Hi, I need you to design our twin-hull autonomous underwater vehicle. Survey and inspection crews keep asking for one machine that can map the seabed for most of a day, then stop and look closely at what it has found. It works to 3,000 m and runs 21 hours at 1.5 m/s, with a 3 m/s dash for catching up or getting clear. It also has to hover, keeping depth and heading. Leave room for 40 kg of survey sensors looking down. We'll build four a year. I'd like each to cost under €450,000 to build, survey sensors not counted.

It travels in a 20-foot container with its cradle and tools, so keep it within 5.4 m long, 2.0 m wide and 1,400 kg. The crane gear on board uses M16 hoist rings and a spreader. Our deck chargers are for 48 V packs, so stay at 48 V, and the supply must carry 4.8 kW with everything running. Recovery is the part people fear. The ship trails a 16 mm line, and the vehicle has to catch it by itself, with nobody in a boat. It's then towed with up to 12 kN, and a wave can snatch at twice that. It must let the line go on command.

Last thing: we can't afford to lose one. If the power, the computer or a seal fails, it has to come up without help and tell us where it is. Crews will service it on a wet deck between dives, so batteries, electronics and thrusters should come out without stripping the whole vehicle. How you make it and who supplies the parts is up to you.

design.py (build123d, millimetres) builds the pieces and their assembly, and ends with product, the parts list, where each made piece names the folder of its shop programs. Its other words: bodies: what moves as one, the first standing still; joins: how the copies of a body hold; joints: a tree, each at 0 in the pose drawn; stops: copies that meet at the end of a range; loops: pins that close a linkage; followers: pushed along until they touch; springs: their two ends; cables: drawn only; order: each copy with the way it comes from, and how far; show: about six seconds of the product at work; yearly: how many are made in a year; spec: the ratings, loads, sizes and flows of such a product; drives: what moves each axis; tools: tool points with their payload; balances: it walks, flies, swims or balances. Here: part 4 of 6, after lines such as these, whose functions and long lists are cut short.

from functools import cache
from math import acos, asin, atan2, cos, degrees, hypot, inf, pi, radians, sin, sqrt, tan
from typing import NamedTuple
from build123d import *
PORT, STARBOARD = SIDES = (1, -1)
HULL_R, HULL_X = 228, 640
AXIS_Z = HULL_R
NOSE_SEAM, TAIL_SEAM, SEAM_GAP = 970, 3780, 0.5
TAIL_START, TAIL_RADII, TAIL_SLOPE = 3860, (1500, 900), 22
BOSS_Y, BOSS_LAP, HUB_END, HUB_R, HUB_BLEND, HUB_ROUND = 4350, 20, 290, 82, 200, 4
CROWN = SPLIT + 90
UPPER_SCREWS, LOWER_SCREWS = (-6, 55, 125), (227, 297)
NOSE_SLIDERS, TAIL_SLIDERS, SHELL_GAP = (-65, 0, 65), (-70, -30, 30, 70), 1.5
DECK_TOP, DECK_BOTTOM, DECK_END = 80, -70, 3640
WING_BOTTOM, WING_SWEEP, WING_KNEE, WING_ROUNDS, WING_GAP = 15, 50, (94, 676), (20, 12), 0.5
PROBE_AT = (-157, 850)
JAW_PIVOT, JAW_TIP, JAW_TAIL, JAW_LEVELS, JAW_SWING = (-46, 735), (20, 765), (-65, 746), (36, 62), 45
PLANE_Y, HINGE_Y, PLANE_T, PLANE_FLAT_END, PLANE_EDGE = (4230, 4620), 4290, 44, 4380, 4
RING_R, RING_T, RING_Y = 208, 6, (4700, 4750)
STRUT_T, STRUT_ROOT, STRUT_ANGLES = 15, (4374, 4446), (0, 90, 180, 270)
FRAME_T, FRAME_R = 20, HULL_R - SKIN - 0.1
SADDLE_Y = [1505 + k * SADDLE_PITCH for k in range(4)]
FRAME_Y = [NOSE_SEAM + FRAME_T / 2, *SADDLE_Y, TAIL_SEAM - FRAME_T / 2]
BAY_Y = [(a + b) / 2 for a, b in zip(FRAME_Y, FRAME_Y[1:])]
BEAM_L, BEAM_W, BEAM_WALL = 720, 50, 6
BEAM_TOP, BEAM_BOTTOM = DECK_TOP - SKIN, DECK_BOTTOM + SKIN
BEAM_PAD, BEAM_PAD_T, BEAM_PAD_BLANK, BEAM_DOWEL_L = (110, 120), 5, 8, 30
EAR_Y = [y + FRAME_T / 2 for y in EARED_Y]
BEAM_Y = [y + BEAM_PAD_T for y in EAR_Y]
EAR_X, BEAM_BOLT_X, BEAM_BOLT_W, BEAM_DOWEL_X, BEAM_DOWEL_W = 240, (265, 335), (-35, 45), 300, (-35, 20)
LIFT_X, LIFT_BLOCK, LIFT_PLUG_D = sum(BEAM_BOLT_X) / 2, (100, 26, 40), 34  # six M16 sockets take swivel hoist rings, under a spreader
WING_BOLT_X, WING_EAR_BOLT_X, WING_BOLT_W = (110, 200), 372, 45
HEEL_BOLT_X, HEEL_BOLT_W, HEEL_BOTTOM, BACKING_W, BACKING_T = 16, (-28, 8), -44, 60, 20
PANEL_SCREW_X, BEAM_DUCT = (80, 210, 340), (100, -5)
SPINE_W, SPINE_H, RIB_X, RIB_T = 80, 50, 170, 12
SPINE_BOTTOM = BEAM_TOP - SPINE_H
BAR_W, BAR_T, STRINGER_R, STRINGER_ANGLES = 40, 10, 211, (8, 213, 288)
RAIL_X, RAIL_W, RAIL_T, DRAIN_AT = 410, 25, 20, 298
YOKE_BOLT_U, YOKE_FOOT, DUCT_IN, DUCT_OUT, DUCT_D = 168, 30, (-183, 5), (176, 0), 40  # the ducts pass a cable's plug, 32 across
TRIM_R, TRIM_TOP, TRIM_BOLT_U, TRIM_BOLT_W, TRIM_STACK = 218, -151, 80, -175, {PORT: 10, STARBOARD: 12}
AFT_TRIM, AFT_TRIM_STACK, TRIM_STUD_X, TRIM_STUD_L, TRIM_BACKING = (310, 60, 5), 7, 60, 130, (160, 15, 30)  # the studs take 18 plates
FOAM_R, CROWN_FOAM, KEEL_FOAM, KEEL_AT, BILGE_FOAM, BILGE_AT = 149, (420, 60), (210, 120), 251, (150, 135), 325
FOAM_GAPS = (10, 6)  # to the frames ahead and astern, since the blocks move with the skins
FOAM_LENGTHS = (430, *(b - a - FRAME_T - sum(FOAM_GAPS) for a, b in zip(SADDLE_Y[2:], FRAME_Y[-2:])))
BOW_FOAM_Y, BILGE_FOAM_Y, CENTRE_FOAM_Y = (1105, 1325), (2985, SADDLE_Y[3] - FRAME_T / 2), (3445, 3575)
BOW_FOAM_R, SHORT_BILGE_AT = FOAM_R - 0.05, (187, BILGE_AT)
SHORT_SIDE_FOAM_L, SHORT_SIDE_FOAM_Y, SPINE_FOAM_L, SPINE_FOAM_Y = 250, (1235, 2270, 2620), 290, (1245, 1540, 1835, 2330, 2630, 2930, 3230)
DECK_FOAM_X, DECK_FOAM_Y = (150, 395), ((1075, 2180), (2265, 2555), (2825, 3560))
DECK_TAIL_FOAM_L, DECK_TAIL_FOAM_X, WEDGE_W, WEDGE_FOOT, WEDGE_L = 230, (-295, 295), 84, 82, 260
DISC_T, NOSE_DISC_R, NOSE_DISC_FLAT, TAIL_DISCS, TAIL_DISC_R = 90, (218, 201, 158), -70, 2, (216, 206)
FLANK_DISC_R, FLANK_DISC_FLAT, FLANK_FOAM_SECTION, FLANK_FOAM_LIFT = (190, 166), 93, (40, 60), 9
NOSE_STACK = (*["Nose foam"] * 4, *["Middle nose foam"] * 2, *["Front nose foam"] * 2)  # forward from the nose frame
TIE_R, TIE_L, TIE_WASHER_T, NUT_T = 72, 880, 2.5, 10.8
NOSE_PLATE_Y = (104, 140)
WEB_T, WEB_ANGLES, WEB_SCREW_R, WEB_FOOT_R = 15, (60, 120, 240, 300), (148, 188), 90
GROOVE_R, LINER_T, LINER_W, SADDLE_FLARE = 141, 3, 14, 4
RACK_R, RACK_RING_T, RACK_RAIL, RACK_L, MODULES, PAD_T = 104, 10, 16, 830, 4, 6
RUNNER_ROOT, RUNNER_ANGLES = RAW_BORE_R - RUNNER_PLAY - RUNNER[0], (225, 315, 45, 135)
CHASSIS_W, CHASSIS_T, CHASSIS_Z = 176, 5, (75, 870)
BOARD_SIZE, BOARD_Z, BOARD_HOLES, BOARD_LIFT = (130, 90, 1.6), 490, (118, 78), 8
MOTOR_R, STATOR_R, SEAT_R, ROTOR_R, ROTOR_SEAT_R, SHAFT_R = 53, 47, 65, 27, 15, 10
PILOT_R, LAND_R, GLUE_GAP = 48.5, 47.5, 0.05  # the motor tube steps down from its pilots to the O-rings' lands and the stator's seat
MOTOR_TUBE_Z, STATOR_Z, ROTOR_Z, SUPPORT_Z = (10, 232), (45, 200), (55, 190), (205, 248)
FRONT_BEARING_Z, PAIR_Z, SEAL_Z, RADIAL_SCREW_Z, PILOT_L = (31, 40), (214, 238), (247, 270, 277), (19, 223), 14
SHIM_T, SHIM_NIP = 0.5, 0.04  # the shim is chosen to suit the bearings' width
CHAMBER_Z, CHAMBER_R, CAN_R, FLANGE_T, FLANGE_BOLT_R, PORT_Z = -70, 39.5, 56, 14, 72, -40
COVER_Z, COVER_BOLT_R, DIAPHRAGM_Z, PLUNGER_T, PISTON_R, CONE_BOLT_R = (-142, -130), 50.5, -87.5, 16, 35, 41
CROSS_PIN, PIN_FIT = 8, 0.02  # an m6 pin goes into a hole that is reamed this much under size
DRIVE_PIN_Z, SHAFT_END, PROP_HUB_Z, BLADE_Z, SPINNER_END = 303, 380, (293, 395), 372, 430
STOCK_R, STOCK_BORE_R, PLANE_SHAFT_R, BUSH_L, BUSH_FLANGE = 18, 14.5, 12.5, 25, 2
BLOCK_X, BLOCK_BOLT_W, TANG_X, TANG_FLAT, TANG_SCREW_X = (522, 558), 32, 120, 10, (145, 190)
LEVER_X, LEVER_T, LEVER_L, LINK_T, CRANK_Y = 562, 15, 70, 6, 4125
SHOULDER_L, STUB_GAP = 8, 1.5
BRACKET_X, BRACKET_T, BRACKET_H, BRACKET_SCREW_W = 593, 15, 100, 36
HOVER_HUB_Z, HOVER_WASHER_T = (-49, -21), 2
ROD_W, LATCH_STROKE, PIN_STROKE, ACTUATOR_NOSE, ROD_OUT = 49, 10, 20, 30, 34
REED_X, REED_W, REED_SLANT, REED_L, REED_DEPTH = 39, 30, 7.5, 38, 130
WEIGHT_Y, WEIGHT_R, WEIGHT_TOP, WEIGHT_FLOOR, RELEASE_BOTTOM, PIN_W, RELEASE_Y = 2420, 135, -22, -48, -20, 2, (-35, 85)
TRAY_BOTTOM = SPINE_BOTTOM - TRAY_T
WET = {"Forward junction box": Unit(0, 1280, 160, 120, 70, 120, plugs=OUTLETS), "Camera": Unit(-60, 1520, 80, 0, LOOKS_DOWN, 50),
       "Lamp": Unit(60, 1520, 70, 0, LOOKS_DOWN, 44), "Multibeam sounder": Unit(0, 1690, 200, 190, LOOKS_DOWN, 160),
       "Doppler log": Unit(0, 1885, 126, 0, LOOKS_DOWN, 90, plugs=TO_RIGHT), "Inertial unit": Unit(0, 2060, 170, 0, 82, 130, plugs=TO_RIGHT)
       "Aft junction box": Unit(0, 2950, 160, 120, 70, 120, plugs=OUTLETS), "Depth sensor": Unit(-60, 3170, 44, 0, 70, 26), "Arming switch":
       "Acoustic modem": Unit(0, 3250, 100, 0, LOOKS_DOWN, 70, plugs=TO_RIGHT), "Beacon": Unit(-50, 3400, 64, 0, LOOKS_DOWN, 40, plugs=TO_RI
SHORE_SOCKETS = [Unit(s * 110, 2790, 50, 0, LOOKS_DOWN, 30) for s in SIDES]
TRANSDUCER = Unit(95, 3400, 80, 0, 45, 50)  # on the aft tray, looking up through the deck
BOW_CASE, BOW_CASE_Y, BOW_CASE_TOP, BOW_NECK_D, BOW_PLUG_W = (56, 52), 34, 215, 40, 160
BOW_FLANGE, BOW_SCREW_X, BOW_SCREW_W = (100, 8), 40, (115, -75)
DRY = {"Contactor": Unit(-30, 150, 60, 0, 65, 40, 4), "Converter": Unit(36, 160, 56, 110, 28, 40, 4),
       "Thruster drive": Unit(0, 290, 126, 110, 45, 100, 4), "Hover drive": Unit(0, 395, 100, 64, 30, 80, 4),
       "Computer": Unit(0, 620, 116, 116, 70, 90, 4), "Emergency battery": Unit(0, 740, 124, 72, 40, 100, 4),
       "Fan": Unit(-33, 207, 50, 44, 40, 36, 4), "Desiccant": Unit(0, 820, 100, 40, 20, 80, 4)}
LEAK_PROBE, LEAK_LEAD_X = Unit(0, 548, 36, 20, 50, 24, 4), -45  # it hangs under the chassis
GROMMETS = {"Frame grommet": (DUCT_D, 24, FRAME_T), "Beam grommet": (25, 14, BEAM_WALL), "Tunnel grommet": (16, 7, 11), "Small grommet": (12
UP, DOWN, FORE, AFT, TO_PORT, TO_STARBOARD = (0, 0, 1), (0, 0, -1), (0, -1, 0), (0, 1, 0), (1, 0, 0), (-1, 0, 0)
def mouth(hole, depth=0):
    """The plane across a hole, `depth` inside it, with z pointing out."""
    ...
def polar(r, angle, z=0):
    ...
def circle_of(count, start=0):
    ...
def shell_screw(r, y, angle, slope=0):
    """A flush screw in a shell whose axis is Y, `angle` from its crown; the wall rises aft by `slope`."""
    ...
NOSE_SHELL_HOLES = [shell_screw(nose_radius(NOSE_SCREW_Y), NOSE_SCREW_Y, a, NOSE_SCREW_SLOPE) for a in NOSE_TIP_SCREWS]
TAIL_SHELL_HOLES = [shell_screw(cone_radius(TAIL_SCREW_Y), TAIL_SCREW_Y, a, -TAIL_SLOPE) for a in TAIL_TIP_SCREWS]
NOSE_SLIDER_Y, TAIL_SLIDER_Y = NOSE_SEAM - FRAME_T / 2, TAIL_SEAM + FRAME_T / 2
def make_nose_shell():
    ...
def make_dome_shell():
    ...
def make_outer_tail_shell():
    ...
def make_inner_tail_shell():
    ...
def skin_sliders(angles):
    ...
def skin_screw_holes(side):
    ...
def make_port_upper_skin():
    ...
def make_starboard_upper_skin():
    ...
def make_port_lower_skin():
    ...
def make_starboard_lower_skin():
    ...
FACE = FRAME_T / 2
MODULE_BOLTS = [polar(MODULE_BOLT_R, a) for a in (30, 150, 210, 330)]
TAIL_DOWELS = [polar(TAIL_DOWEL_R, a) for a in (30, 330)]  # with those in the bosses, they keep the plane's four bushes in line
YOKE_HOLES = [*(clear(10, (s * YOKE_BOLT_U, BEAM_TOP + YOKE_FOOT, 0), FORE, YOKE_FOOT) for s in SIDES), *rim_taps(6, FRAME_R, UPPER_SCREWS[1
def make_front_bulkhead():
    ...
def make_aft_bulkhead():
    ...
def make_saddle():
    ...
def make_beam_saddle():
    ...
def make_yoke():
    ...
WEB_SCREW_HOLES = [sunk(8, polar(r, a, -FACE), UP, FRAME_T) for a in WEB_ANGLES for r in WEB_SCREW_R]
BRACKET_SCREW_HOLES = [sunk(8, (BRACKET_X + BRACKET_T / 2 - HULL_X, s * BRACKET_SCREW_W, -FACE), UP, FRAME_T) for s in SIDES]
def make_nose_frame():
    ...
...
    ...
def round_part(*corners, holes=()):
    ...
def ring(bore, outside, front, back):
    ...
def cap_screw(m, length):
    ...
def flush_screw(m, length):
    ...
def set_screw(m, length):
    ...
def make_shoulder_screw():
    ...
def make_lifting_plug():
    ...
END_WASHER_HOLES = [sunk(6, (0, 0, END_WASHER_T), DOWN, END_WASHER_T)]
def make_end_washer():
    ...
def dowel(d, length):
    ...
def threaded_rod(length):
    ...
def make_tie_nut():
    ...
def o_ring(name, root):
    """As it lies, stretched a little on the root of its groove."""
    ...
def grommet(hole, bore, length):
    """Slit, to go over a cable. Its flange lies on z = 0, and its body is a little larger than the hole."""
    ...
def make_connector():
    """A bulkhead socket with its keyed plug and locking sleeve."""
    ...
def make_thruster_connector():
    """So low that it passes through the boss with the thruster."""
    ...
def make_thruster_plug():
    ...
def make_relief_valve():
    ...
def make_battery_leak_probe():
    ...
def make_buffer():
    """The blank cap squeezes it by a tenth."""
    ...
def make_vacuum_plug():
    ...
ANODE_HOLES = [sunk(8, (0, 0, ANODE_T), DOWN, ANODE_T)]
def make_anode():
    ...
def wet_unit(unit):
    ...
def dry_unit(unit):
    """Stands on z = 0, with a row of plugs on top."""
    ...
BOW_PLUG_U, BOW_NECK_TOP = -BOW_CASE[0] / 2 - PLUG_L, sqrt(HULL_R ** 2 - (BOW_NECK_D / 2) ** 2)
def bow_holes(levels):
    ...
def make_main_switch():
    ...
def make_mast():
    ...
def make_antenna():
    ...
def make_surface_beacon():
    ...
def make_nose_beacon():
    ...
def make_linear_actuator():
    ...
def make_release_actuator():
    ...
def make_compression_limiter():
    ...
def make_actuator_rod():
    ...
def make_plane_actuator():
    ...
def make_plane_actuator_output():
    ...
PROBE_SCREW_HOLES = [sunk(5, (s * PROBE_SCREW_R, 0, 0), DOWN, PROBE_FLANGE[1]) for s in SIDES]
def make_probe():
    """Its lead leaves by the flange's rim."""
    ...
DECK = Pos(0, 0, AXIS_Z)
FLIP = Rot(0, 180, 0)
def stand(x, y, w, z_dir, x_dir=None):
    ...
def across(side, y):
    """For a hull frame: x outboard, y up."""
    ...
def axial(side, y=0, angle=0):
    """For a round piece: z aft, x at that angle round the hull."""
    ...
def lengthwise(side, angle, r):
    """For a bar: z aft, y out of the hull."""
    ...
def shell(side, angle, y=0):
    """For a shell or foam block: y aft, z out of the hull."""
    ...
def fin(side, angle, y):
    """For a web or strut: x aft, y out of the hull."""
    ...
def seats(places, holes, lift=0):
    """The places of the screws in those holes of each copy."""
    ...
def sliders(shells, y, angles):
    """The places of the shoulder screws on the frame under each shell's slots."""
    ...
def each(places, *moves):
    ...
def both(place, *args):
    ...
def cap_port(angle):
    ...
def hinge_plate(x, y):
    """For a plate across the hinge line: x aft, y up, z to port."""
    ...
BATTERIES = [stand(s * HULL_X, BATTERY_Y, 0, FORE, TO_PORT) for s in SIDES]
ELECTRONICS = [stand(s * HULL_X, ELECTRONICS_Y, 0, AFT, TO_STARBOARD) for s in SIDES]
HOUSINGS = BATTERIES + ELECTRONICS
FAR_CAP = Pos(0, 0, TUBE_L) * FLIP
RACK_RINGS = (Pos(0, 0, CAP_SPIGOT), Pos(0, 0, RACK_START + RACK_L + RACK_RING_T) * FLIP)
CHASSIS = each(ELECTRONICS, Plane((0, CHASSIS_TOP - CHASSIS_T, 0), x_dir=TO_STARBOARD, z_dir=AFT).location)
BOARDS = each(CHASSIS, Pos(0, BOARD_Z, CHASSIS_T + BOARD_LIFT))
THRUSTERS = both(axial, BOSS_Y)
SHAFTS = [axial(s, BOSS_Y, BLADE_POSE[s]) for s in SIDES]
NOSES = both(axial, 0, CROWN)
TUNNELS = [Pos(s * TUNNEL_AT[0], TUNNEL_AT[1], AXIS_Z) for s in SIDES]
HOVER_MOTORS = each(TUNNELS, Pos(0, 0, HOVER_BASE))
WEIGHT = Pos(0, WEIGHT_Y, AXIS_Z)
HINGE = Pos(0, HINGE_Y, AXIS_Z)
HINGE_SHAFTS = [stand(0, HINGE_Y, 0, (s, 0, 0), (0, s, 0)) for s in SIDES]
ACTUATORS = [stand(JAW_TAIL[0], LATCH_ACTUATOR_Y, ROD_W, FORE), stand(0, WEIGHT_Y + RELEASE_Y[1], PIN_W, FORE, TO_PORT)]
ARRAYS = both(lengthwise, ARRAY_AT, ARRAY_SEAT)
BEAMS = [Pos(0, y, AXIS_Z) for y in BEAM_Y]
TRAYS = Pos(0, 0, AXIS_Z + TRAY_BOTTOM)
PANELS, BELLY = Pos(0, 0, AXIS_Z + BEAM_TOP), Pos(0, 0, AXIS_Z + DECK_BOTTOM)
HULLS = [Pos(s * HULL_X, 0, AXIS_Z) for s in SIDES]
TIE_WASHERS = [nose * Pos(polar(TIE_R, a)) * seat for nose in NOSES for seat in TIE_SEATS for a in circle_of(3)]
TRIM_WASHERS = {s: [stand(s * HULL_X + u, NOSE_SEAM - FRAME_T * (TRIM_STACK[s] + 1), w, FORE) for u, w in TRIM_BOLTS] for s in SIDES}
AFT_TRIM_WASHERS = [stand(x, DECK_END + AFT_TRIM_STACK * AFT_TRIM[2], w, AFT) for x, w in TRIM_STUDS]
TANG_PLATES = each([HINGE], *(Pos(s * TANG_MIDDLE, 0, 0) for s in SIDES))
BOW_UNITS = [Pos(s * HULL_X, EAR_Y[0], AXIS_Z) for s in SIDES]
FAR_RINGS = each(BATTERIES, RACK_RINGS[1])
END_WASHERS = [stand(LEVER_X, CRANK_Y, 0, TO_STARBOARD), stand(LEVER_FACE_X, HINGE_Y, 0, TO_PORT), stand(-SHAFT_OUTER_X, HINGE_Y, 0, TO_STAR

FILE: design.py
SIDE_FOAM_X, SIDE_FOAM_Z = RAIL_X - RAIL_W / 2 + SIDE_FOAM_SECTION[0] / 2, AXIS_Z + BEAM_BOTTOM + RAIL_T + SIDE_FOAM_SECTION[1] / 2
BATTERY_MODULES = each(BATTERIES, *(Pos(0, 0, RACK_START + PAD_FITTED + k * MODULE_L) for k in range(MODULES)))

AT = {
    # Deck frame and hull frames
    "Front beam": BEAMS[:1], "Cross beam": BEAMS[1:], "Forward spine": [DECK], "Aft spine": [DECK],
    "Beam pad": [stand(s * BEAM_DOWEL_X, y, 0, FORE, TO_PORT) for y in BEAM_Y for s in SIDES],
    "Deck rib": [stand(s * RIB_X, DECK_END, DECK_MIDDLE, TO_PORT, AFT) for s in SIDES],
    "Front bulkhead": both(across, FRAME_Y[0]), "Aft bulkhead": both(across, FRAME_Y[-1]),
    "Saddle": [across(s, y) for s in SIDES for y in SADDLE_Y[::2]], "Beam saddle": [across(s, y) for s in SIDES for y in SADDLE_Y[1::2]],
    "Yoke": [across(s, y) for s in SIDES for y in SADDLE_Y],
    "Stringer": [lengthwise(s, a, STRINGER_R) for s in SIDES for a in STRINGER_ANGLES],
    "Deck rail": [stand(s * RAIL_X, 0, w, AFT, way) for s in SIDES for w, way in ((BEAM_TOP - RAIL_T, TO_STARBOARD), (BEAM_BOTTOM + RAIL_T, TO_PORT))],
    "Beam dowel": [stand(x, y + 8, w, FORE) for y in BEAM_Y for x, w in BEAM_DOWELS],
    **{name: [stand(x, y + BEAM_WALL + grip, w, AFT) for y in BEAM_Y for x, w in BEAM_BOLTS if w == level]
       for name, grip, level in zip(("Beam bolt", "Lifting block bolt"), (0, LIFT_BLOCK[1]), BEAM_BOLT_W)},
    "Lifting block": each(BEAMS, *(Pos(s * LIFT_X, 0, 0) for s in SIDES)), "Lifting plug": each(BEAMS, *(Pos(s * LIFT_X, LIFT_Y, BEAM_TOP) for s in SIDES)),
    "Latch backing": BEAMS[:1], "Backing screw": seats(BEAMS[:1], BACKING_SCREW_HOLES),
    "Module bolt": [stand(s * (HULL_X + u), y, w, way) for s in SIDES for y, way in ((EAR_Y[0], AFT), (TAIL_SEAM - FRAME_T, FORE)) for u, w, _ in MODULE_BOLTS],
    # Aft trim
    "Trim backing": [Pos(0, DECK_END - BEAM_WALL, AXIS_Z + DECK_MIDDLE)],
    "Trim stud": [stand(x, DECK_END - BEAM_WALL - TRIM_BACKING[1] + TRIM_STUD_L, w, AFT) for x, w in TRIM_STUDS],
    "Aft trim weight": [stand(0, DECK_END + k * AFT_TRIM[2], DECK_MIDDLE, AFT, TO_PORT) for k in range(AFT_TRIM_STACK)],
    "Aft trim washer": AFT_TRIM_WASHERS, "Aft trim nut": each(AFT_TRIM_WASHERS, Pos(0, 0, TIE_WASHER_T)),
    # Arrays
    "Array rail": ARRAYS, "Flank array": ARRAYS, "Array end block": each(ARRAYS, *(Pos(0, 0, y) for y in ARRAY_BLOCK_Y)),
    "Array block screw": seats(ARRAYS, ARRAY_BLOCK_SCREWS), "Array bolt": seats(ARRAYS, ARRAY_HOLES),
    # Pressure housings
    "Pressure tube": HOUSINGS, "Battery cap": BATTERIES, "Electronics cap": ELECTRONICS, "Blank cap": each(HOUSINGS, FAR_CAP),
    "Cap O-ring": each(each(HOUSINGS, Pos(), FAR_CAP), *(Pos(0, 0, z + CAP_SEAL_W / 2) for z in CAP_SEAL_Z)),
    "Cap bolt": seats(each(HOUSINGS, Pos(), FAR_CAP), CAP_BOLT_HOLES),
    "Saddle liner": [axial(s, y - LINER_W / 2) for s in SIDES for y in SADDLE_Y],
    "Rack ring": each(HOUSINGS, *RACK_RINGS),
    "Rack rail": each(ELECTRONICS, *(Pos(x, y, RACK_START) for x, y in RACK_RAILS)),
    "Battery rail": each(BATTERIES, *(Rot(0, 0, a) * Pos(RACK_R, 0, RACK_START) for a in RUNNER_ANGLES)),
    "Rail pad": each(BATTERY_MODULES, *(Rot(0, 0, a) * Plane((RUNNER_ROOT - PAD_FITTED, 0, MODULE_L / 2), x_dir=UP, z_dir=TO_PORT).location for a in RUNNER_ANGLES[2:])),
    "Buffer": each(FAR_RINGS, *(Pos(s * RACK_R, 0) * FLIP for s in SIDES)), "Buffer screw": seats(FAR_RINGS, RACK_CAP_SCREW_HOLES[::2]),
    "Rack rail screw": seats(each(HOUSINGS, *RACK_RINGS), RACK_RAIL_SCREW_HOLES), "Rack screw": seats(each(HOUSINGS, RACK_RINGS[0]), RACK_CAP_SCREW_HOLES),
    "Battery module": BATTERY_MODULES,
    "Module pad": each(BATTERIES, *(place * Pos(0, 0, RACK_RING_T + (PAD_FITTED - PAD_T) / 2) for place in RACK_RINGS)),
    "Connector": each(BATTERIES, cap_port(POWER_PORT), cap_port(CHARGE_PORT)) + each(ELECTRONICS, *(cap_port(a) for a in circle_of(8) if a != VACUUM_PORT)),
    "Vacuum plug": each(BATTERIES, cap_port(BATTERY_VACUUM_PORT)) + each(ELECTRONICS, cap_port(VACUUM_PORT)),
    "Relief valve": each(HOUSINGS, FAR_CAP * cap_port(RELIEF_PORT)),
    "Battery leak probe": each(FAR_RINGS, Pos(0, -RACK_R) * FLIP), "Leak probe screw": seats(FAR_RINGS, RACK_CAP_SCREW_HOLES[-1:]),
    "Chassis": CHASSIS, "Chassis screw": seats(CHASSIS, CHASSIS_SCREW_HOLES), "Chassis unit screw": seats(CHASSIS, CHASSIS_UNIT_HOLES),
    **{name: each(CHASSIS, Pos(u.x, u.y, CHASSIS_T)) for name, u in DRY.items()},
    "Leak probe": each(CHASSIS, Pos(LEAK_PROBE.x, LEAK_PROBE.y) * FLIP),
    "Stop-mode board": BOARDS, "Board spacer": each(BOARDS, *(Pos(x, y, -BOARD_LIFT) for x, y in BOARD_POINTS)),
    "Board screw": each(BOARDS, *(Pos(x, y, BOARD_SIZE[2]) for x, y in BOARD_POINTS)),
    # Noses
    "Nose frame": both(across, NOSE_SEAM - FACE), "Nose bulkhead": NOSES,
    "Nose beacon": [nose * Pos(polar(NOSE_BEACON_R, NOSE_BEACON_ANGLES[s], NOSE_PLATE_Y[1])) for nose, s in zip(NOSES, SIDES)],
    "Tie rod": each(NOSES, *(Pos(polar(TIE_R, a, NOSE_SEAM)) for a in circle_of(3))),
    "Tie washer": TIE_WASHERS, "Tie nut": each(TIE_WASHERS, Pos(0, 0, TIE_WASHER_T)),
    **{name: each(NOSES, *(Pos(0, 0, NOSE_SEAM - FRAME_T - DISC_T * k) for k, disc in enumerate(NOSE_STACK, 1) if disc == name)) for name in NOSE_STACK},
    "Trim weight": [across(s, NOSE_SEAM - FACE - FRAME_T * (k + 1)) for s in SIDES for k in range(TRIM_STACK[s])], "Trim washer": sum(TRIM_WASHERS.values(), []),
    **{name: each(TRIM_WASHERS[s], Pos(0, 0, TIE_WASHER_T)) for name, s in zip(("Port trim bolt", "Starboard trim bolt"), SIDES)},
    "Nose shell": [shell(PORT, CROWN + a) for a in (0, 180)], "Dome shell": [shell(STARBOARD, CROWN + a) for a in (0, 180)],
    "Dome collar": NOSES[1:], "Dome": NOSES[1:], "Forward sonar": NOSES[1:], "Dome screw": seats(NOSES[1:], SONAR_SCREW_HOLES + COLLAR_SCREW_HOLES),

    # Tails
    "Tail frame": both(axial, TAIL_SEAM + FACE), "Tail web": [fin(s, a, TAIL_SEAM + FRAME_T) for s in SIDES for a in WEB_ANGLES], "Tail boss": THRUSTERS,
    "Tail foam": [axial(s, TAIL_SEAM + FRAME_T + k * DISC_T) for s in SIDES for k in range(TAIL_DISCS)], "Aft tail foam": both(axial, TAIL_SEAM + FRAME_T + TAIL_DISCS * DISC_T),
    "Tail wedge foam": [fin(s, a, WEDGE_Y) for s in SIDES for a in (90, 270)],
    **{name: both(axial, WEDGE_Y + k * DISC_T, 180) for k, name in enumerate(("Tail flank foam", "Aft flank foam"))},
    "Tail dowel": [stand(s * (HULL_X + u), TAIL_SEAM + 14, w, FORE) for s in SIDES for u, w, _ in TAIL_DOWELS],
    "Boss dowel": each(THRUSTERS, *(Pos(x, y, BOSS_DOWEL_L / 2) * FLIP for x, y, _ in BOSS_DOWELS)),
    "Outer tail shell": both(shell, 0), "Inner tail shell": both(shell, 180), "Guard ring": both(axial, RING_Y[0]),
    "Guard strut": [fin(s, a, 0) * Pos(STRUT_ORIGIN) * Rot(0, 0, -TAIL_SLOPE) for s in SIDES for a in STRUT_ANGLES],
    # Main thrusters
    **dict.fromkeys(("Thruster end cap", "Motor tube", "Bearing support", "Output cone", "Compensator cover", "Plunger", "Diaphragm", "Stator", "Seal seat"), THRUSTERS),
    **dict.fromkeys(("Propeller shaft", "Rotor", "Locknut", "Seal head", "Spinner"), SHAFTS),
    "Port propeller": SHAFTS[:1], "Starboard propeller": SHAFTS[1:], "Wet bush": each(THRUSTERS, Pos(0, 0, HUB_END - 12)),
    "Compensator spring": each(THRUSTERS, Pos(0, 0, COVER_Z[1])), "Bearing shim": each(THRUSTERS, Pos(0, 0, PAIR_Z[1] - SHIM_NIP / 2)),
    **dict.fromkeys(("Front bearing inner", "Front bearing outer"), each(THRUSTERS, Pos(0, 0, FRONT_BEARING_Z[0]))),
    **dict.fromkeys(("Thrust bearing inner", "Thrust bearing outer"), each(THRUSTERS, Pos(0, 0, PAIR_Z[0]), Pos(0, 0, sum(PAIR_Z) / 2))),
    "Tube O-ring": each(THRUSTERS, *(Pos(0, 0, z + SEAL_W / 2) for z in (CAP_GROOVE_Z, SUPPORT_GROOVE_Z))), "Cone O-ring": each(THRUSTERS, Pos(0, 0, CONE_GROOVE_Z + SEAL_W / 2)),
    "Motor tube screw": seats(THRUSTERS, MOTOR_TUBE_HOLES), "Cone screw": seats(THRUSTERS, CONE_HOLES), "Cover screw": seats(THRUSTERS, COVER_SCREW_HOLES),
    "Thruster bolt": seats(THRUSTERS, FLANGE_BOLT_HOLES), "Oil plug": seats(THRUSTERS, OIL_PORTS),
    **dict.fromkeys(("Thruster connector", "Thruster plug"), each(THRUSTERS, Plane((CAN_R - CONNECTOR_PORT[0].seat, 0, PORT_Z), x_dir=DOWN, z_dir=TO_PORT).location)),
    "Drive pin": each(SHAFTS, Plane((-20, 0, DRIVE_PIN_Z), z_dir=TO_PORT).location), "Spinner screw": each(SHAFTS, Pos(0, 0, SPINNER_SEAT)),
    # Stern plane
    "Stern plane": [HINGE], "Stub": [HINGE, HINGE * FLIP], "Stock tube": HINGE_SHAFTS, "Plane shaft": HINGE_SHAFTS,
    "Plane bush": each(HINGE_SHAFTS, Pos(0, 0, STUB_X), Pos(0, 0, BLOCK_X[1]) * FLIP),
    "Tang plate": TANG_PLATES, "Tang screw": seats(TANG_PLATES, TANG_PLATE_HOLES[:2]), "Plane screw": seats(TANG_PLATES, TANG_PLATE_HOLES[2:]),
    "Stock block": [hinge_plate(s * sum(BLOCK_X) / 2, HINGE_Y) for s in SIDES],
    "Stock set screw": [stand(s * sum(BLOCK_X) / 2, HINGE_Y - STOCK_R - 12, 0, FORE) for s in SIDES],
    "Lever": [hinge_plate(LEVER_X, y) for y in (CRANK_Y, HINGE_Y)],
    # The starboard shaft has no lever; its washer keeps the outer bush in
    "End washer": END_WASHERS, "End screw": seats(END_WASHERS, END_WASHER_HOLES),
    "Link": [hinge_plate(LEVER_FACE_X + (SHOULDER_L - LINK_T) / 2, CRANK_Y) * Pos(0, LEVER_L, 0)], "Link screw": [stand(LEVER_FACE_X, y, LEVER_L, TO_PORT) for y in (CRANK_Y, HINGE_Y)],
    "Actuator bracket": [hinge_plate(BRACKET_X, CRANK_Y)],
    **dict.fromkeys(("Plane actuator", "Plane actuator output"), [hinge_plate(BRACKET_X + BRACKET_T, CRANK_Y)]),
    # Swept edges and latch
    **dict.fromkeys(("Port swept edge", "Starboard swept edge", "Latch body", "Latch cap", "Jaw"), [DECK]),
    "Port cheek": [DECK * Rot(0, 0, CHEEK_TURN)], "Starboard cheek": [DECK * Rot(0, 0, -CHEEK_TURN)],
    "Cheek screw": seats([DECK], cheek_holes(PORT) + cheek_holes(STARBOARD)),
    "Wing bolt": [stand(x, WING_AFT + BEAM_WALL, w, AFT) for x, w in WING_BOLTS], "Wing root bolt": [stand(s * WING_EAR_BOLT_X, EAR_Y[0], WING_BOLT_W, AFT) for s in SIDES],
    "Latch bolt": [stand(x, WING_AFT + BEAM_WALL + BACKING_T, w, AFT) for x, w in HEEL_BOLTS],
    "Latch cap screw": seats([DECK], LATCH_CAP_HOLES[:2]), "Latch centre screw": seats([DECK], LATCH_CAP_HOLES[2:3]),
    "Latch dowel": [stand(*at, JAW_HIGH - LATCH_DOWEL_SEAT + 1, UP) for at in LATCH_DOWELS_AT],
    "Jaw pivot": [stand(*JAW_PIVOT, WING_BOTTOM, UP)], "Jaw bush": [stand(*JAW_PIVOT, JAW_Z[0] + 25, DOWN)], "Jaw spring": [Pos(*JAW_PIVOT, AXIS_Z + JAW_LOW - COIL_DEPTH)],
    "Jaw magnet": [stand(*JAW_TIP, JAW_Z[0] + 0.2, UP)], "Jaw sensor": [stand(*REED_REAR, REED_WAY)], "Probe": [stand(*PROBE_AT, WING_BOTTOM, DOWN, TO_PORT)],
    "Linear actuator": ACTUATORS[:1], "Actuator rod": ACTUATORS[:1], "Push rod": [ACTUATORS[0] * Pos(0, 0, ROD_OUT)],
    # Drop weight
    **dict.fromkeys(("Release block", "Drop weight", "Release bolt"), [WEIGHT]), "Corroding nut": [WEIGHT * Pos(0, 0, DECK_BOTTOM + NUT_RECESS[1]) * FLIP],
    "Release actuator": ACTUATORS[1:], "Release actuator rod": [ACTUATORS[1] * Pos(0, 0, PIN_STROKE)],
    "Release pin": [ACTUATORS[1] * Pos(0, 0, ROD_OUT + PIN_STROKE)], "Compression limiter": seats([WEIGHT], RELEASE_BOLT_HOLES),
    "Release block screw": seats([WEIGHT], RELEASE_BOLT_HOLES, LIMITER_HEAD_T),
    "Weight spring": [WEIGHT * Pos(0, 0, WEIGHT_FLOOR)], "Canister": [WEIGHT * Pos(0, 0, BEAM_BOTTOM)],
    # Hover thrusters
    "Tunnel": TUNNELS, "Motor collar": TUNNELS, **dict.fromkeys(("Hover motor", "Hover motor shaft", "Hover propeller"), HOVER_MOTORS),
    "Collar screw": seats(TUNNELS, SPIDER_SCREW_HOLES), "Hover motor screw": seats(TUNNELS, HOVER_SCREW_HOLES),
    "Hover washer": each(HOVER_MOTORS, Pos(0, 0, HOVER_HUB_Z[0]) * FLIP), "Hover propeller screw": each(HOVER_MOTORS, Pos(0, 0, HOVER_HUB_Z[0] - HOVER_WASHER_T) * FLIP),
    # Grommets
    "Frame grommet": [stand(s * (HULL_X + DUCT_OUT[0]), y + way[1] * FACE, DUCT_OUT[1], way) for s in SIDES
                      for y, way in (*((y, FORE) for y in FRAME_Y[3 if s == PORT else 1:]), (TAIL_SEAM + FACE, AFT))],
    "Beam grommet": [stand(s * BEAM_DUCT[0], y, BEAM_DUCT[1], way) for s, y, way in
                     (*((s, BEAM_Y[0], FORE) for s in SIDES), *((s, BEAM_Y[0] + BEAM_W, AFT) for s in SIDES), (PORT, BEAM_Y[1], FORE), (PORT, BEAM_Y[1] + BEAM_W, AFT))],
    "Tunnel grommet": seats(TUNNELS, TUNNEL_HOLES[-1:]),
    "Small grommet": each(CHASSIS, Pos(LEAK_LEAD_X, LEAK_PROBE.y, CHASSIS_T)),
    # Trays
    "Payload tray": [TRAYS], "Aft tray": [TRAYS], **{name: [stand(u.x, u.y, TRAY_BOTTOM, DOWN, TO_STARBOARD)] for name, u in WET.items()},
    "Shore socket": [stand(u.x, u.y, TRAY_BOTTOM, DOWN, TO_STARBOARD) for u in SHORE_SOCKETS], "Modem transducer": [Pos(TRANSDUCER.x, TRANSDUCER.y, AXIS_Z + SPINE_BOTTOM)],
    **dict.fromkeys(("Antenna", "Surface beacon"), each(BOW_UNITS[:1], Pos(0, BOW_CASE_Y, BOW_NECK_TOP))),
    "Mast": BOW_UNITS[:1], "Antenna screw": seats(BOW_UNITS[:1], bow_holes(BOW_SCREW_W)),
    "Main switch": BOW_UNITS[1:], "Switch screw": seats(BOW_UNITS[1:], bow_holes(BOW_SCREW_W[:1])),
    "Tray unit screw": seats([TRAYS], sum(TRAY_UNIT_HOLES, [])), "Tray bolt": seats([TRAYS], sum(TRAY_BOLT_HOLES, [])),
    # Skins and foam
    "Port upper skin": HULLS[:1], "Starboard upper skin": HULLS[1:], "Port lower skin": HULLS[:1], "Starboard lower skin": HULLS[1:],
    **{name: [shell(s, angle, y + FACE + FOAM_GAPS[0]) for s in SIDES for y in frames] for name, angle, frames in
       (("Crown foam", 90, SADDLE_Y[:3]), ("Aft crown foam", 90, SADDLE_Y[3:]), ("Keel foam", KEEL_AT, SADDLE_Y[:3]))},
    "Short keel foam": both(shell, KEEL_AT, SADDLE_Y[3] + FACE + FOAM_GAPS[0]),
    "Short bilge foam": [shell(s, angle, SADDLE_Y[3] + FACE) for s in SIDES for angle in SHORT_BILGE_AT],
    "Short crown foam": both(shell, 90, SADDLE_Y[0] - FACE - 5 - FOAM_LENGTHS[0]), "Bow foam": both(axial, BOW_FOAM_Y[0]), "Bilge foam": both(shell, BILGE_AT, BILGE_FOAM_Y[0]),
    **{name: [Pos(s * sum(DECK_FOAM_X) / 2, sum(ends) / 2, AXIS_Z + BEAM_BOTTOM + DECK_FOAM_SECTION[1] / 2) for s in SIDES]
       for name, ends in zip(("Forward deck foam", "Middle deck foam", "Aft deck foam"), DECK_FOAM_Y)},
    "Side foam": [Pos(s * SIDE_FOAM_X, y, SIDE_FOAM_Z) for s in SIDES for y in BAY_Y[1::2]],
    "Short side foam": [Pos(s * SIDE_FOAM_X, y + SHORT_SIDE_FOAM_L / 2, SIDE_FOAM_Z) for s in SIDES for y in SHORT_SIDE_FOAM_Y],
    "Spine foam": [Pos(s * (SPINE_W + SPINE_FOAM_SECTION[0]) / 2, y + SPINE_FOAM_L / 2, AXIS_Z + SPINE_BOTTOM + SPINE_H / 2)
                   for y in SPINE_FOAM_Y for s in (SIDES if y + SPINE_FOAM_L < TRANSDUCER.y else [STARBOARD])],
    "Flank foam": [shell(s, STRINGER_ANGLES[0], y) * Pos(-s * FLANK_FOAM_LIFT, 0, STRINGER_R - FLANK_FOAM_SECTION[1] / 2) for s in SIDES for y in BAY_Y[1::2]],
    "Centre foam": [Pos(0, sum(CENTRE_FOAM_Y) / 2, AXIS_Z + BEAM_BOTTOM + CENTRE_FOAM_SECTION[1] / 2)],
    "Deck tail foam": [stand(x, DECK_END, DECK_MIDDLE, TO_PORT, AFT) for x in DECK_TAIL_FOAM_X],
    "Port deck panel": [PANELS], "Starboard deck panel": [PANELS], "Centre strip": [PANELS], "Belly cover": [BELLY],
    "Deck tail": [stand(0, DECK_END, DECK_MIDDLE, TO_PORT, AFT)], "Strip screw": seats([PANELS], STRIP_SCREW_HOLES),
    "Panel screw": seats([PANELS], panel_holes(PORT) + panel_holes(STARBOARD)), "Belly screw": seats([BELLY], BELLY_BEAM_HOLES), "Tunnel screw": seats([BELLY], BELLY_TUNNEL_HOLES),
    "Skin screw": [seat for hull, s in zip(HULLS, SIDES) for seat in seats([hull], skin_screw_holes(s))],
    "Skin sliding screw": [hull * mouth(shell_screw(FRAME_R, y, s * (90 - a))).location for hull, s in zip(HULLS, SIDES) for a, y in skin_sliders(UPPER_SCREWS + LOWER_SCREWS)],
    "Panel sliding screw": [stand(s * x, y, BEAM_TOP, UP) for s in SIDES for x, y in PANEL_SLIDERS],
    "Belly sliding screw": [stand(s * x, y, BEAM_BOTTOM, DOWN) for s in SIDES for x, y in BELLY_SLIDERS],
}
AT.update({
    "Stringer screw": seats(AT["Stringer"], STRINGER_MID_HOLES), "Stringer end screw": seats(AT["Stringer"], STRINGER_END_HOLES), "Rail screw": seats(AT["Deck rail"], RAIL_SCREW_HOLES),
    "Yoke bolt": seats(AT["Yoke"], YOKE_HOLES[:2]), "Nose shell screw": seats(AT["Nose shell"] + AT["Dome shell"], NOSE_SHELL_HOLES),
    "Inner shell screw": seats(AT["Inner tail shell"], TAIL_SHELL_HOLES), "Outer shell screw": seats(AT["Outer tail shell"], TAIL_SHELL_HOLES),
    "Nose sliding screw": sliders(AT["Nose shell"] + AT["Dome shell"], NOSE_SLIDER_Y, NOSE_SLIDERS),
    **{f"{half} sliding screw": sliders(AT[f"{half} tail shell"], TAIL_SLIDER_Y, TAIL_SLIDERS) for half in ("Inner", "Outer")},
    "Deck tail screw": seats(AT["Deck tail"], DECK_TAIL_HOLES), "Web screw": seats(AT["Tail frame"], WEB_SCREW_HOLES), "Bracket screw": seats(AT["Tail frame"][:1], BRACKET_SCREW_HOLES),
    "Web foot bolt": seats(AT["Tail web"], WEB_FOOT_HOLES), "Strut screw": seats(AT["Guard strut"], STRUT_HOLES), "Block bolt": seats(AT["Stock block"], BLOCK_BOLT_HOLES),
    "Actuator screw": seats(AT["Actuator bracket"], ACTUATOR_SCREW_HOLES), "Anode": seats(AT["Blank cap"], BLANK_CAP_HOLES[-1:]) + seats([web for k, web in enumerate(AT["Tail web"]) if k % 4 in (0, 3)], WEB_ANODE_HOLES),
})
AT["Anode screw"], AT["Probe screw"] = seats(AT["Anode"], ANODE_HOLES), seats(AT["Probe"], PROBE_SCREW_HOLES)


def placed(name, piece):
    return [place * piece for place in AT[name]]


# Stainless screws (A4): thread and length
CAP_SCREWS = {"Beam bolt": (12, 30), "Lifting block bolt": (12, 55), "Port trim bolt": (12, 220), "Starboard trim bolt": (12, 260), "Module bolt": (12, 40), "Array bolt": (8, 35),
              "Cap bolt": (8, 40), "Board screw": (3, 14), "Cone screw": (5, 25), "Cover screw": (4, 16), "Thruster bolt": (6, 20),
              "Spinner screw": (8, 45), "Cheek screw": (6, 20), "Wing bolt": (12, 45), "Wing root bolt": (12, 50), "Latch bolt": (12, 50),
              "Latch cap screw": (10, 25), "Latch centre screw": (6, 20), "Release block screw": (6, 40), "Hover propeller screw": (5, 14), "Tray bolt": (6, 12),
              "Yoke bolt": (10, 50), "Web foot bolt": (8, 35), "Strut screw": (6, 30), "Block bolt": (10, 110), "Antenna screw": (6, 20), "Switch screw": (6, 20)}
FLUSH_SCREWS = {"Array block screw": (6, 20), "Rack rail screw": (6, 25), "Rack screw": (6, 20), "Chassis screw": (5, 16), "Chassis unit screw": (4, 12),
                "Dome screw": (5, 50), "Motor tube screw": (5, 12), "Plane screw": (8, 30), "Tang screw": (8, 30), "End screw": (6, 16),
                "Collar screw": (6, 25), "Hover motor screw": (4, 25), "Tray unit screw": (6, 16), "Strip screw": (6, 12), "Panel screw": (6, 12),
                "Belly screw": (6, 12), "Tunnel screw": (6, 20), "Skin screw": (6, 16), "Stringer screw": (8, 25), "Stringer end screw": (6, 20),
                "Rail screw": (6, 30), "Nose shell screw": (6, 20), "Inner shell screw": (6, 16), "Outer shell screw": (6, 16), "Deck tail screw": (6, 16),
                "Web screw": (8, 35), "Bracket screw": (8, 35), "Actuator screw": (6, 25), "Anode screw": (8, 25), "Backing screw": (6, 20), "Leak probe screw": (6, 20),
                "Buffer screw": (6, 20), "Probe screw": (5, 25)}

if __name__ == "__main__":
    assembly = Compound(children=[
        *placed("Front beam", make_front_beam()),  # Front beam
        *placed("Cross beam", make_cross_beam()),  # Cross beam
        *placed("Forward spine", make_forward_spine()),  # Forward spine
        *placed("Aft spine", make_aft_spine()),  # Aft spine
        *placed("Deck rib", make_deck_rib()),  # Deck rib
        *placed("Beam pad", make_beam_pad()),  # Beam pad
        *placed("Trim backing", make_trim_backing()),  # Trim backing
        *placed("Front bulkhead", make_front_bulkhead()),  # Front bulkhead
        *placed("Aft bulkhead", make_aft_bulkhead()),  # Aft bulkhead
        *placed("Saddle", make_saddle()),  # Saddle
        *placed("Beam saddle", make_beam_saddle()),  # Beam saddle
        *placed("Yoke", make_yoke()),  # Yoke
        *placed("Stringer", make_stringer()),  # Stringer
        *placed("Deck rail", make_deck_rail()),  # Deck rail
        *placed("Nose frame", make_nose_frame()),  # Nose frame
        *placed("Tail frame", make_tail_frame()),  # Tail frame
        *placed("Tail web", make_tail_web()),  # Tail web
        *placed("Rack ring", make_rack_ring()),  # Rack ring
        *placed("Rack rail", make_rack_rail()),  # Rack rail
        *placed("Chassis", make_chassis()),  # Chassis
        *placed("Payload tray", make_payload_tray()),  # Payload tray
        *placed("Aft tray", make_aft_tray()),  # Aft tray
        *placed("Stock block", make_stock_block()),  # Stock block
        *placed("Actuator bracket", make_actuator_bracket()),  # Actuator bracket
        *placed("Latch backing", make_latch_backing()),  # Latch backing
        *placed("Lifting block", make_lifting_block()),  # Lifting block
        *placed("Release block", make_release_block()),  # Release block
        *placed("Array rail", make_array_rail()),  # Array rail
        *placed("Array end block", make_array_end_block()),  # Array end block
        *placed("Centre strip", make_centre_strip()),  # Centre strip
        *placed("Latch body", make_latch_body()),  # Latch body
        *placed("Latch cap", make_latch_cap()),  # Latch cap
        *placed("Pressure tube", make_pressure_tube()),  # Pressure tube
        *placed("Battery cap", make_battery_cap()),  # Battery cap
        *placed("Electronics cap", make_electronics_cap()),  # Electronics cap
        *placed("Blank cap", make_blank_cap()),  # Blank cap
        *placed("Thruster end cap", make_thruster_end_cap()),  # Thruster end cap
        *placed("Motor tube", make_motor_tube()),  # Motor tube
        *placed("Bearing support", make_bearing_support()),  # Bearing support
        *placed("Output cone", make_output_cone()),  # Output cone
        *placed("Motor collar", make_motor_collar()),  # Motor collar
        *placed("Spinner", make_spinner()),  # Spinner
        *placed("Tang plate", make_tang_plate()),  # Tang plate
        *placed("Tail boss", make_tail_boss()),  # Tail boss
        *placed("Jaw", make_jaw()),  # Jaw
        *placed("Guard ring", make_guard_ring()),  # Guard ring
        *placed("Guard strut", make_guard_strut()),  # Guard strut
        *placed("Nose shell", make_nose_shell()),  # Nose shell
        *placed("Dome shell", make_dome_shell()),  # Dome shell
        *placed("Outer tail shell", make_outer_tail_shell()),  # Outer tail shell
        *placed("Inner tail shell", make_inner_tail_shell()),  # Inner tail shell
        *placed("Port upper skin", make_port_upper_skin()),  # Port upper skin
        *placed("Starboard upper skin", make_starboard_upper_skin()),  # Starboard upper skin
        *placed("Port lower skin", make_port_lower_skin()),  # Port lower skin
        *placed("Starboard lower skin", make_starboard_lower_skin()),  # Starboard lower skin
        *placed("Port deck panel", make_port_deck_panel()),  # Port deck panel
        *placed("Starboard deck panel", make_starboard_deck_panel()),  # Starboard deck panel
        *placed("Belly cover", make_belly_cover()),  # Belly cover
        *placed("Deck tail", make_deck_tail()),  # Deck tail
        *placed("Port cheek", make_port_cheek()),  # Port cheek
        *placed("Starboard cheek", make_starboard_cheek()),  # Starboard cheek
        *placed("Stub", make_stub()),  # Stub
        *placed("Port swept edge", make_port_swept_edge()),  # Port swept edge
        *placed("Starboard swept edge", make_starboard_swept_edge()),  # Starboard swept edge
        *placed("Stern plane", make_stern_plane()),  # Stern plane
        *placed("Tunnel", make_tunnel()),  # Tunnel
        *placed("Canister", make_canister()),  # Canister
        *placed("Dome collar", make_dome_collar()),  # Dome collar
        *placed("Dome", make_dome()),  # Dome
        *placed("Port propeller", make_port_propeller()),  # Port propeller
        *placed("Starboard propeller", make_starboard_propeller()),  # Starboard propeller
        *placed("Hover propeller", make_hover_propeller()),  # Hover propeller
        *placed("Nose bulkhead", make_nose_bulkhead()),  # Nose bulkhead
        *placed("Compensator cover", make_compensator_cover()),  # Compensator cover
        *placed("Battery rail", make_battery_rail()),  # Battery rail
        *placed("Plunger", make_plunger()),  # Plunger
        *placed("Wet bush", make_wet_bush()),  # Wet bush
        *placed("Plane bush", make_plane_bush()),  # Plane bush
        *placed("Jaw bush", make_jaw_bush()),  # Jaw bush
        *placed("Propeller shaft", make_propeller_shaft()),  # Propeller shaft
        *placed("Plane shaft", make_plane_shaft()),  # Plane shaft
        *placed("Stock tube", make_stock_tube()),  # Stock tube
        *placed("Lever", make_lever()),  # Lever
        *placed("Push rod", make_push_rod()),  # Push rod
        *placed("Release bolt", make_release_bolt()),  # Release bolt
        *placed("Weight spring", make_weight_spring()),  # Weight spring
        *placed("Compensator spring", make_compensator_spring()),  # Compensator spring
        *placed("Link", make_link()),  # Link
        *placed("Release pin", make_release_pin()),  # Release pin
        *placed("Trim weight", make_trim_weight()),  # Trim weight
        *placed("Aft trim weight", make_aft_trim_weight()),  # Aft trim weight
        *placed("Drop weight", make_drop_weight()),  # Drop weight

        *placed("Saddle liner", make_saddle_liner()),  # Saddle liner
        *placed("Module pad", make_module_pad()),  # Module pad
        *placed("Rail pad", make_rail_pad()),  # Rail pad
        *placed("Stop-mode board", make_stop_mode_board()),  # Stop-mode board
        *placed("Crown foam", make_crown_foam()),  # Crown foam
        *placed("Short crown foam", make_short_crown_foam()),  # Short crown foam
        *placed("Aft crown foam", make_aft_crown_foam()),  # Aft crown foam
        *placed("Keel foam", make_keel_foam()),  # Keel foam
        *placed("Forward deck foam", make_forward_deck_foam()),  # Forward deck foam
        *placed("Middle deck foam", make_middle_deck_foam()),  # Middle deck foam
        *placed("Aft deck foam", make_aft_deck_foam()),  # Aft deck foam
        *placed("Side foam", make_side_foam()),  # Side foam
        *placed("Nose foam", make_nose_foam()),  # Nose foam
        *placed("Middle nose foam", make_middle_nose_foam()),  # Middle nose foam
        *placed("Front nose foam", make_front_nose_foam()),  # Front nose foam
        *placed("Tail foam", make_tail_foam()),  # Tail foam
        *placed("Aft tail foam", make_aft_tail_foam()),  # Aft tail foam
        *placed("Tail wedge foam", make_tail_wedge_foam()),  # Tail wedge foam
        *placed("Bow foam", make_bow_foam()),  # Bow foam
        *placed("Bilge foam", make_bilge_foam()),  # Bilge foam
        *placed("Short keel foam", make_short_keel_foam()),  # Short keel foam
        *placed("Short bilge foam", make_short_bilge_foam()),  # Short bilge foam
        *placed("Short side foam", make_short_side_foam()),  # Short side foam
        *placed("Spine foam", make_spine_foam()),  # Spine foam
        *placed("Centre foam", make_centre_foam()),  # Centre foam
        *placed("Deck tail foam", make_deck_tail_foam()),  # Deck tail foam
        *placed("Flank foam", make_flank_foam()),  # Flank foam
        *placed("Tail flank foam", make_tail_flank_foam()),  # Tail flank foam
        *placed("Aft flank foam", make_aft_flank_foam()),  # Aft flank foam
        *placed("Beam dowel", dowel(10, BEAM_DOWEL_L)),  # Beam dowel
        *placed("Tail dowel", dowel(10, 24)),  # Tail dowel
        *placed("Boss dowel", dowel(BOSS_DOWEL, BOSS_DOWEL_L)),  # Boss dowel
        *placed("Lifting plug", make_lifting_plug()),  # Lifting plug
        *placed("Flank array", make_flank_array()),  # Flank array
        *placed("Cap O-ring", o_ring("Cap O-ring", CAP_SEAL_ROOT)),  # Cap O-ring
        *placed("Battery module", make_battery_module()),  # Battery module
        *placed("Connector", make_connector()),  # Connector
        *placed("Vacuum plug", make_vacuum_plug()),  # Vacuum plug
        *placed("Relief valve", make_relief_valve()),  # Relief valve
        *placed("Battery leak probe", make_battery_leak_probe()),  # Battery leak probe
        *placed("Buffer", make_buffer()),  # Buffer
        *placed("Board spacer", ring(3.2, 6, 0, BOARD_LIFT)),  # Board spacer
        *placed("Tie rod", threaded_rod(TIE_L)),  # Tie rod
        *placed("Tie washer", ring(13, 24, 0, TIE_WASHER_T)),  # Tie washer
        *placed("Compression limiter", make_compression_limiter()),  # Compression limiter
        *placed("Trim washer", ring(13, 24, 0, TIE_WASHER_T)),  # Trim washer
        *placed("Tie nut", make_tie_nut()),  # Tie nut
        *placed("Trim stud", threaded_rod(TRIM_STUD_L)),  # Trim stud
        *placed("Aft trim washer", ring(13, 24, 0, TIE_WASHER_T)),  # Aft trim washer
        *placed("Aft trim nut", make_tie_nut()),  # Aft trim nut
        *placed("Forward sonar", make_forward_sonar()),  # Forward sonar
        *placed("Diaphragm", make_diaphragm()),  # Diaphragm
        *placed("Stator", ring(2 * ROTOR_R + 1.6, 2 * STATOR_R, *STATOR_Z)),  # Stator
        *placed("Rotor", ring(2 * ROTOR_SEAT_R, 2 * ROTOR_R, *ROTOR_Z)),  # Rotor
        *placed("Seal seat", ring(2 * SHAFT_R + 1, 35.1, *SEAL_Z[1:])),  # Seal seat
        *placed("Seal head", ring(2 * SHAFT_R - 0.04, 36, *SEAL_Z[:2])),  # Seal head
        *placed("Locknut", round_part((12.5, PAIR_Z[1]), (16, PAIR_Z[1]), (19, PAIR_Z[1] + 1.5), (19, PAIR_Z[1] + 7), (12.5, PAIR_Z[1] + 7))),  # Locknut
        *placed("Front bearing inner", ring(15, 20.4, 0, 9)),  # Front bearing inner
        *placed("Front bearing outer", ring(20.5, 32, 0, 9)),  # Front bearing outer
        *placed("Thrust bearing inner", ring(25, 32, 0, 12)),  # Thrust bearing inner
        *placed("Thrust bearing outer", ring(32.1, 47, 0, 12)),  # Thrust bearing outer
        *placed("Bearing shim", ring(37, 46.9, 0, SHIM_T + SHIM_NIP)),  # Bearing shim
        *placed("Tube O-ring", o_ring("Tube O-ring", LAND_R - SEAL_DEPTH)),  # Tube O-ring
        *placed("Cone O-ring", o_ring("Cone O-ring", CONE_SPIGOT_R - SEAL_DEPTH)),  # Cone O-ring
        *placed("Oil plug", set_screw(10, 8)),  # Oil plug
        *placed("Thruster connector", make_thruster_connector()),  # Thruster connector
        *placed("Thruster plug", make_thruster_plug()),  # Thruster plug
        *placed("Drive pin", dowel(CROSS_PIN, 40)),  # Drive pin
        *placed("Stock set screw", set_screw(8, 12)),  # Stock set screw
        *placed("End washer", make_end_washer()),  # End washer
        *placed("Link screw", make_shoulder_screw()),  # Link screw
        *placed("Plane actuator", make_plane_actuator()),  # Plane actuator
        *placed("Plane actuator output", make_plane_actuator_output()),  # Plane actuator output
        *placed("Jaw pivot", dowel(PIVOT_D, PIVOT_L)),  # Jaw pivot
        *placed("Latch dowel", dowel(10, LATCH_DOWEL_L)),  # Latch dowel
        *placed("Jaw spring", make_jaw_spring()),  # Jaw spring
        *placed("Jaw magnet", round_part((0, 0), (3, 0), (3, 3), (0, 3))),  # Jaw magnet
        *placed("Jaw sensor", dowel(7.9, REED_L)),  # Jaw sensor
        *placed("Probe", make_probe()),  # Probe
        *placed("Linear actuator", make_linear_actuator()),  # Linear actuator
        *placed("Actuator rod", make_actuator_rod()),  # Actuator rod
        *placed("Release actuator", make_release_actuator()),  # Release actuator
        *placed("Release actuator rod", make_actuator_rod()),  # Release actuator rod
        *placed("Corroding nut", make_tie_nut()),  # Corroding nut
        *placed("Hover motor", make_hover_motor()),  # Hover motor
        *placed("Hover motor shaft", make_hover_motor_shaft()),  # Hover motor shaft
        *placed("Hover washer", ring(5.3, 15, 0, HOVER_WASHER_T)),  # Hover washer
        *placed("Mast", make_mast()),  # Mast
        *placed("Antenna", make_antenna()),  # Antenna
        *placed("Surface beacon", make_surface_beacon()),  # Surface beacon
        *placed("Nose beacon", make_nose_beacon()),  # Nose beacon
        *placed("Modem transducer", wet_unit(TRANSDUCER)),  # Modem transducer
        *placed("Shore socket", wet_unit(SHORE_SOCKETS[0])),  # Shore socket
        *placed("Anode", make_anode()),  # Anode
        *placed("Leak probe", dry_unit(LEAK_PROBE)),  # Leak probe
        *placed("Frame grommet", grommet(*GROMMETS["Frame grommet"])),  # Frame grommet
        *placed("Beam grommet", grommet(*GROMMETS["Beam grommet"])),  # Beam grommet
        *placed("Tunnel grommet", grommet(*GROMMETS["Tunnel grommet"])),  # Tunnel grommet
        *placed("Small grommet", grommet(*GROMMETS["Small grommet"])),  # Small grommet
        *placed("Forward junction box", wet_unit(WET["Forward junction box"])),  # Forward junction box
        *placed("Camera", wet_unit(WET["Camera"])),  # Camera
        *placed("Lamp", wet_unit(WET["Lamp"])),  # Lamp
        *placed("Multibeam sounder", wet_unit(WET["Multibeam sounder"])),  # Multibeam sounder
        *placed("Doppler log", wet_unit(WET["Doppler log"])),  # Doppler log
        *placed("Inertial unit", wet_unit(WET["Inertial unit"])),  # Inertial unit
        *placed("Aft junction box", wet_unit(WET["Aft junction box"])),  # Aft junction box
        *placed("Main switch", make_main_switch()),  # Main switch
        *placed("Depth sensor", wet_unit(WET["Depth sensor"])),  # Depth sensor
        *placed("Arming switch", wet_unit(WET["Arming switch"])),  # Arming switch
        *placed("Acoustic modem", wet_unit(WET["Acoustic modem"])),  # Acoustic modem
        *placed("Beacon", wet_unit(WET["Beacon"])),  # Beacon
        *placed("Contactor", dry_unit(DRY["Contactor"])),  # Contactor
        *placed("Converter", dry_unit(DRY["Converter"])),  # Converter
        *placed("Thruster drive", dry_unit(DRY["Thruster drive"])),  # Thruster drive
        *placed("Hover drive", dry_unit(DRY["Hover drive"])),  # Hover drive
        *placed("Computer", dry_unit(DRY["Computer"])),  # Computer
        *placed("Emergency battery", dry_unit(DRY["Emergency battery"])),  # Emergency battery
        *placed("Fan", dry_unit(DRY["Fan"])),  # Fan
        *placed("Desiccant", dry_unit(DRY["Desiccant"])),  # Desiccant
        *placed("Beam bolt", cap_screw(*CAP_SCREWS["Beam bolt"])),  # Beam bolt
        *placed("Port trim bolt", cap_screw(*CAP_SCREWS["Port trim bolt"])),  # Port trim bolt
        *placed("Starboard trim bolt", cap_screw(*CAP_SCREWS["Starboard trim bolt"])),  # Starboard trim bolt
        *placed("Module bolt", cap_screw(*CAP_SCREWS["Module bolt"])),  # Module bolt
        *placed("Array bolt", cap_screw(*CAP_SCREWS["Array bolt"])),  # Array bolt
        *placed("Cap bolt", cap_screw(*CAP_SCREWS["Cap bolt"])),  # Cap bolt
        *placed("Board screw", cap_screw(*CAP_SCREWS["Board screw"])),  # Board screw
        *placed("Cone screw", cap_screw(*CAP_SCREWS["Cone screw"])),  # Cone screw
        *placed("Cover screw", cap_screw(*CAP_SCREWS["Cover screw"])),  # Cover screw
        *placed("Thruster bolt", cap_screw(*CAP_SCREWS["Thruster bolt"])),  # Thruster bolt
        *placed("Spinner screw", cap_screw(*CAP_SCREWS["Spinner screw"])),  # Spinner screw
        *placed("Cheek screw", cap_screw(*CAP_SCREWS["Cheek screw"])),  # Cheek screw
        *placed("Wing bolt", cap_screw(*CAP_SCREWS["Wing bolt"])),  # Wing bolt
        *placed("Wing root bolt", cap_screw(*CAP_SCREWS["Wing root bolt"])),  # Wing root bolt
        *placed("Latch bolt", cap_screw(*CAP_SCREWS["Latch bolt"])),  # Latch bolt
        *placed("Latch cap screw", cap_screw(*CAP_SCREWS["Latch cap screw"])),  # Latch cap screw
        *placed("Latch centre screw", cap_screw(*CAP_SCREWS["Latch centre screw"])),  # Latch centre screw
        *placed("Release block screw", cap_screw(*CAP_SCREWS["Release block screw"])),  # Release block screw
        *placed("Hover propeller screw", cap_screw(*CAP_SCREWS["Hover propeller screw"])),  # Hover propeller screw
        *placed("Tray bolt", cap_screw(*CAP_SCREWS["Tray bolt"])),  # Tray bolt
        *placed("Yoke bolt", cap_screw(*CAP_SCREWS["Yoke bolt"])),  # Yoke bolt
        *placed("Web foot bolt", cap_screw(*CAP_SCREWS["Web foot bolt"])),  # Web foot bolt
        *placed("Strut screw", cap_screw(*CAP_SCREWS["Strut screw"])),  # Strut screw
        *placed("Block bolt", cap_screw(*CAP_SCREWS["Block bolt"])),  # Block bolt
        *placed("Lifting block bolt", cap_screw(*CAP_SCREWS["Lifting block bolt"])),  # Lifting block bolt
        *placed("Antenna screw", cap_screw(*CAP_SCREWS["Antenna screw"])),  # Antenna screw
        *placed("Switch screw", cap_screw(*CAP_SCREWS["Switch screw"])),  # Switch screw
        *placed("Array block screw", flush_screw(*FLUSH_SCREWS["Array block screw"])),  # Array block screw
        *placed("Rack rail screw", flush_screw(*FLUSH_SCREWS["Rack rail screw"])),  # Rack rail screw
        *placed("Rack screw", flush_screw(*FLUSH_SCREWS["Rack screw"])),  # Rack screw
        *placed("Chassis screw", flush_screw(*FLUSH_SCREWS["Chassis screw"])),  # Chassis screw
        *placed("Chassis unit screw", flush_screw(*FLUSH_SCREWS["Chassis unit screw"])),  # Chassis unit screw
        *placed("Dome screw", flush_screw(*FLUSH_SCREWS["Dome screw"])),  # Dome screw
        *placed("Motor tube screw", flush_screw(*FLUSH_SCREWS["Motor tube screw"])),  # Motor tube screw
        *placed("Plane screw", flush_screw(*FLUSH_SCREWS["Plane screw"])),  # Plane screw
        *placed("Tang screw", flush_screw(*FLUSH_SCREWS["Tang screw"])),  # Tang screw
        *placed("Collar screw", flush_screw(*FLUSH_SCREWS["Collar screw"])),  # Collar screw
        *placed("Hover motor screw", flush_screw(*FLUSH_SCREWS["Hover motor screw"])),  # Hover motor screw
        *placed("Tray unit screw", flush_screw(*FLUSH_SCREWS["Tray unit screw"])),  # Tray unit screw
        *placed("Strip screw", flush_screw(*FLUSH_SCREWS["Strip screw"])),  # Strip screw
        *placed("Panel screw", flush_screw(*FLUSH_SCREWS["Panel screw"])),  # Panel screw
        *placed("Belly screw", flush_screw(*FLUSH_SCREWS["Belly screw"])),  # Belly screw
        *placed("Tunnel screw", flush_screw(*FLUSH_SCREWS["Tunnel screw"])),  # Tunnel screw
        *placed("Skin screw", flush_screw(*FLUSH_SCREWS["Skin screw"])),  # Skin screw
        *placed("Stringer screw", flush_screw(*FLUSH_SCREWS["Stringer screw"])),  # Stringer screw
        *placed("Stringer end screw", flush_screw(*FLUSH_SCREWS["Stringer end screw"])),  # Stringer end screw
        *placed("Rail screw", flush_screw(*FLUSH_SCREWS["Rail screw"])),  # Rail screw
        *placed("Nose shell screw", flush_screw(*FLUSH_SCREWS["Nose shell screw"])),  # Nose shell screw
        *placed("Inner shell screw", flush_screw(*FLUSH_SCREWS["Inner shell screw"])),  # Inner shell screw
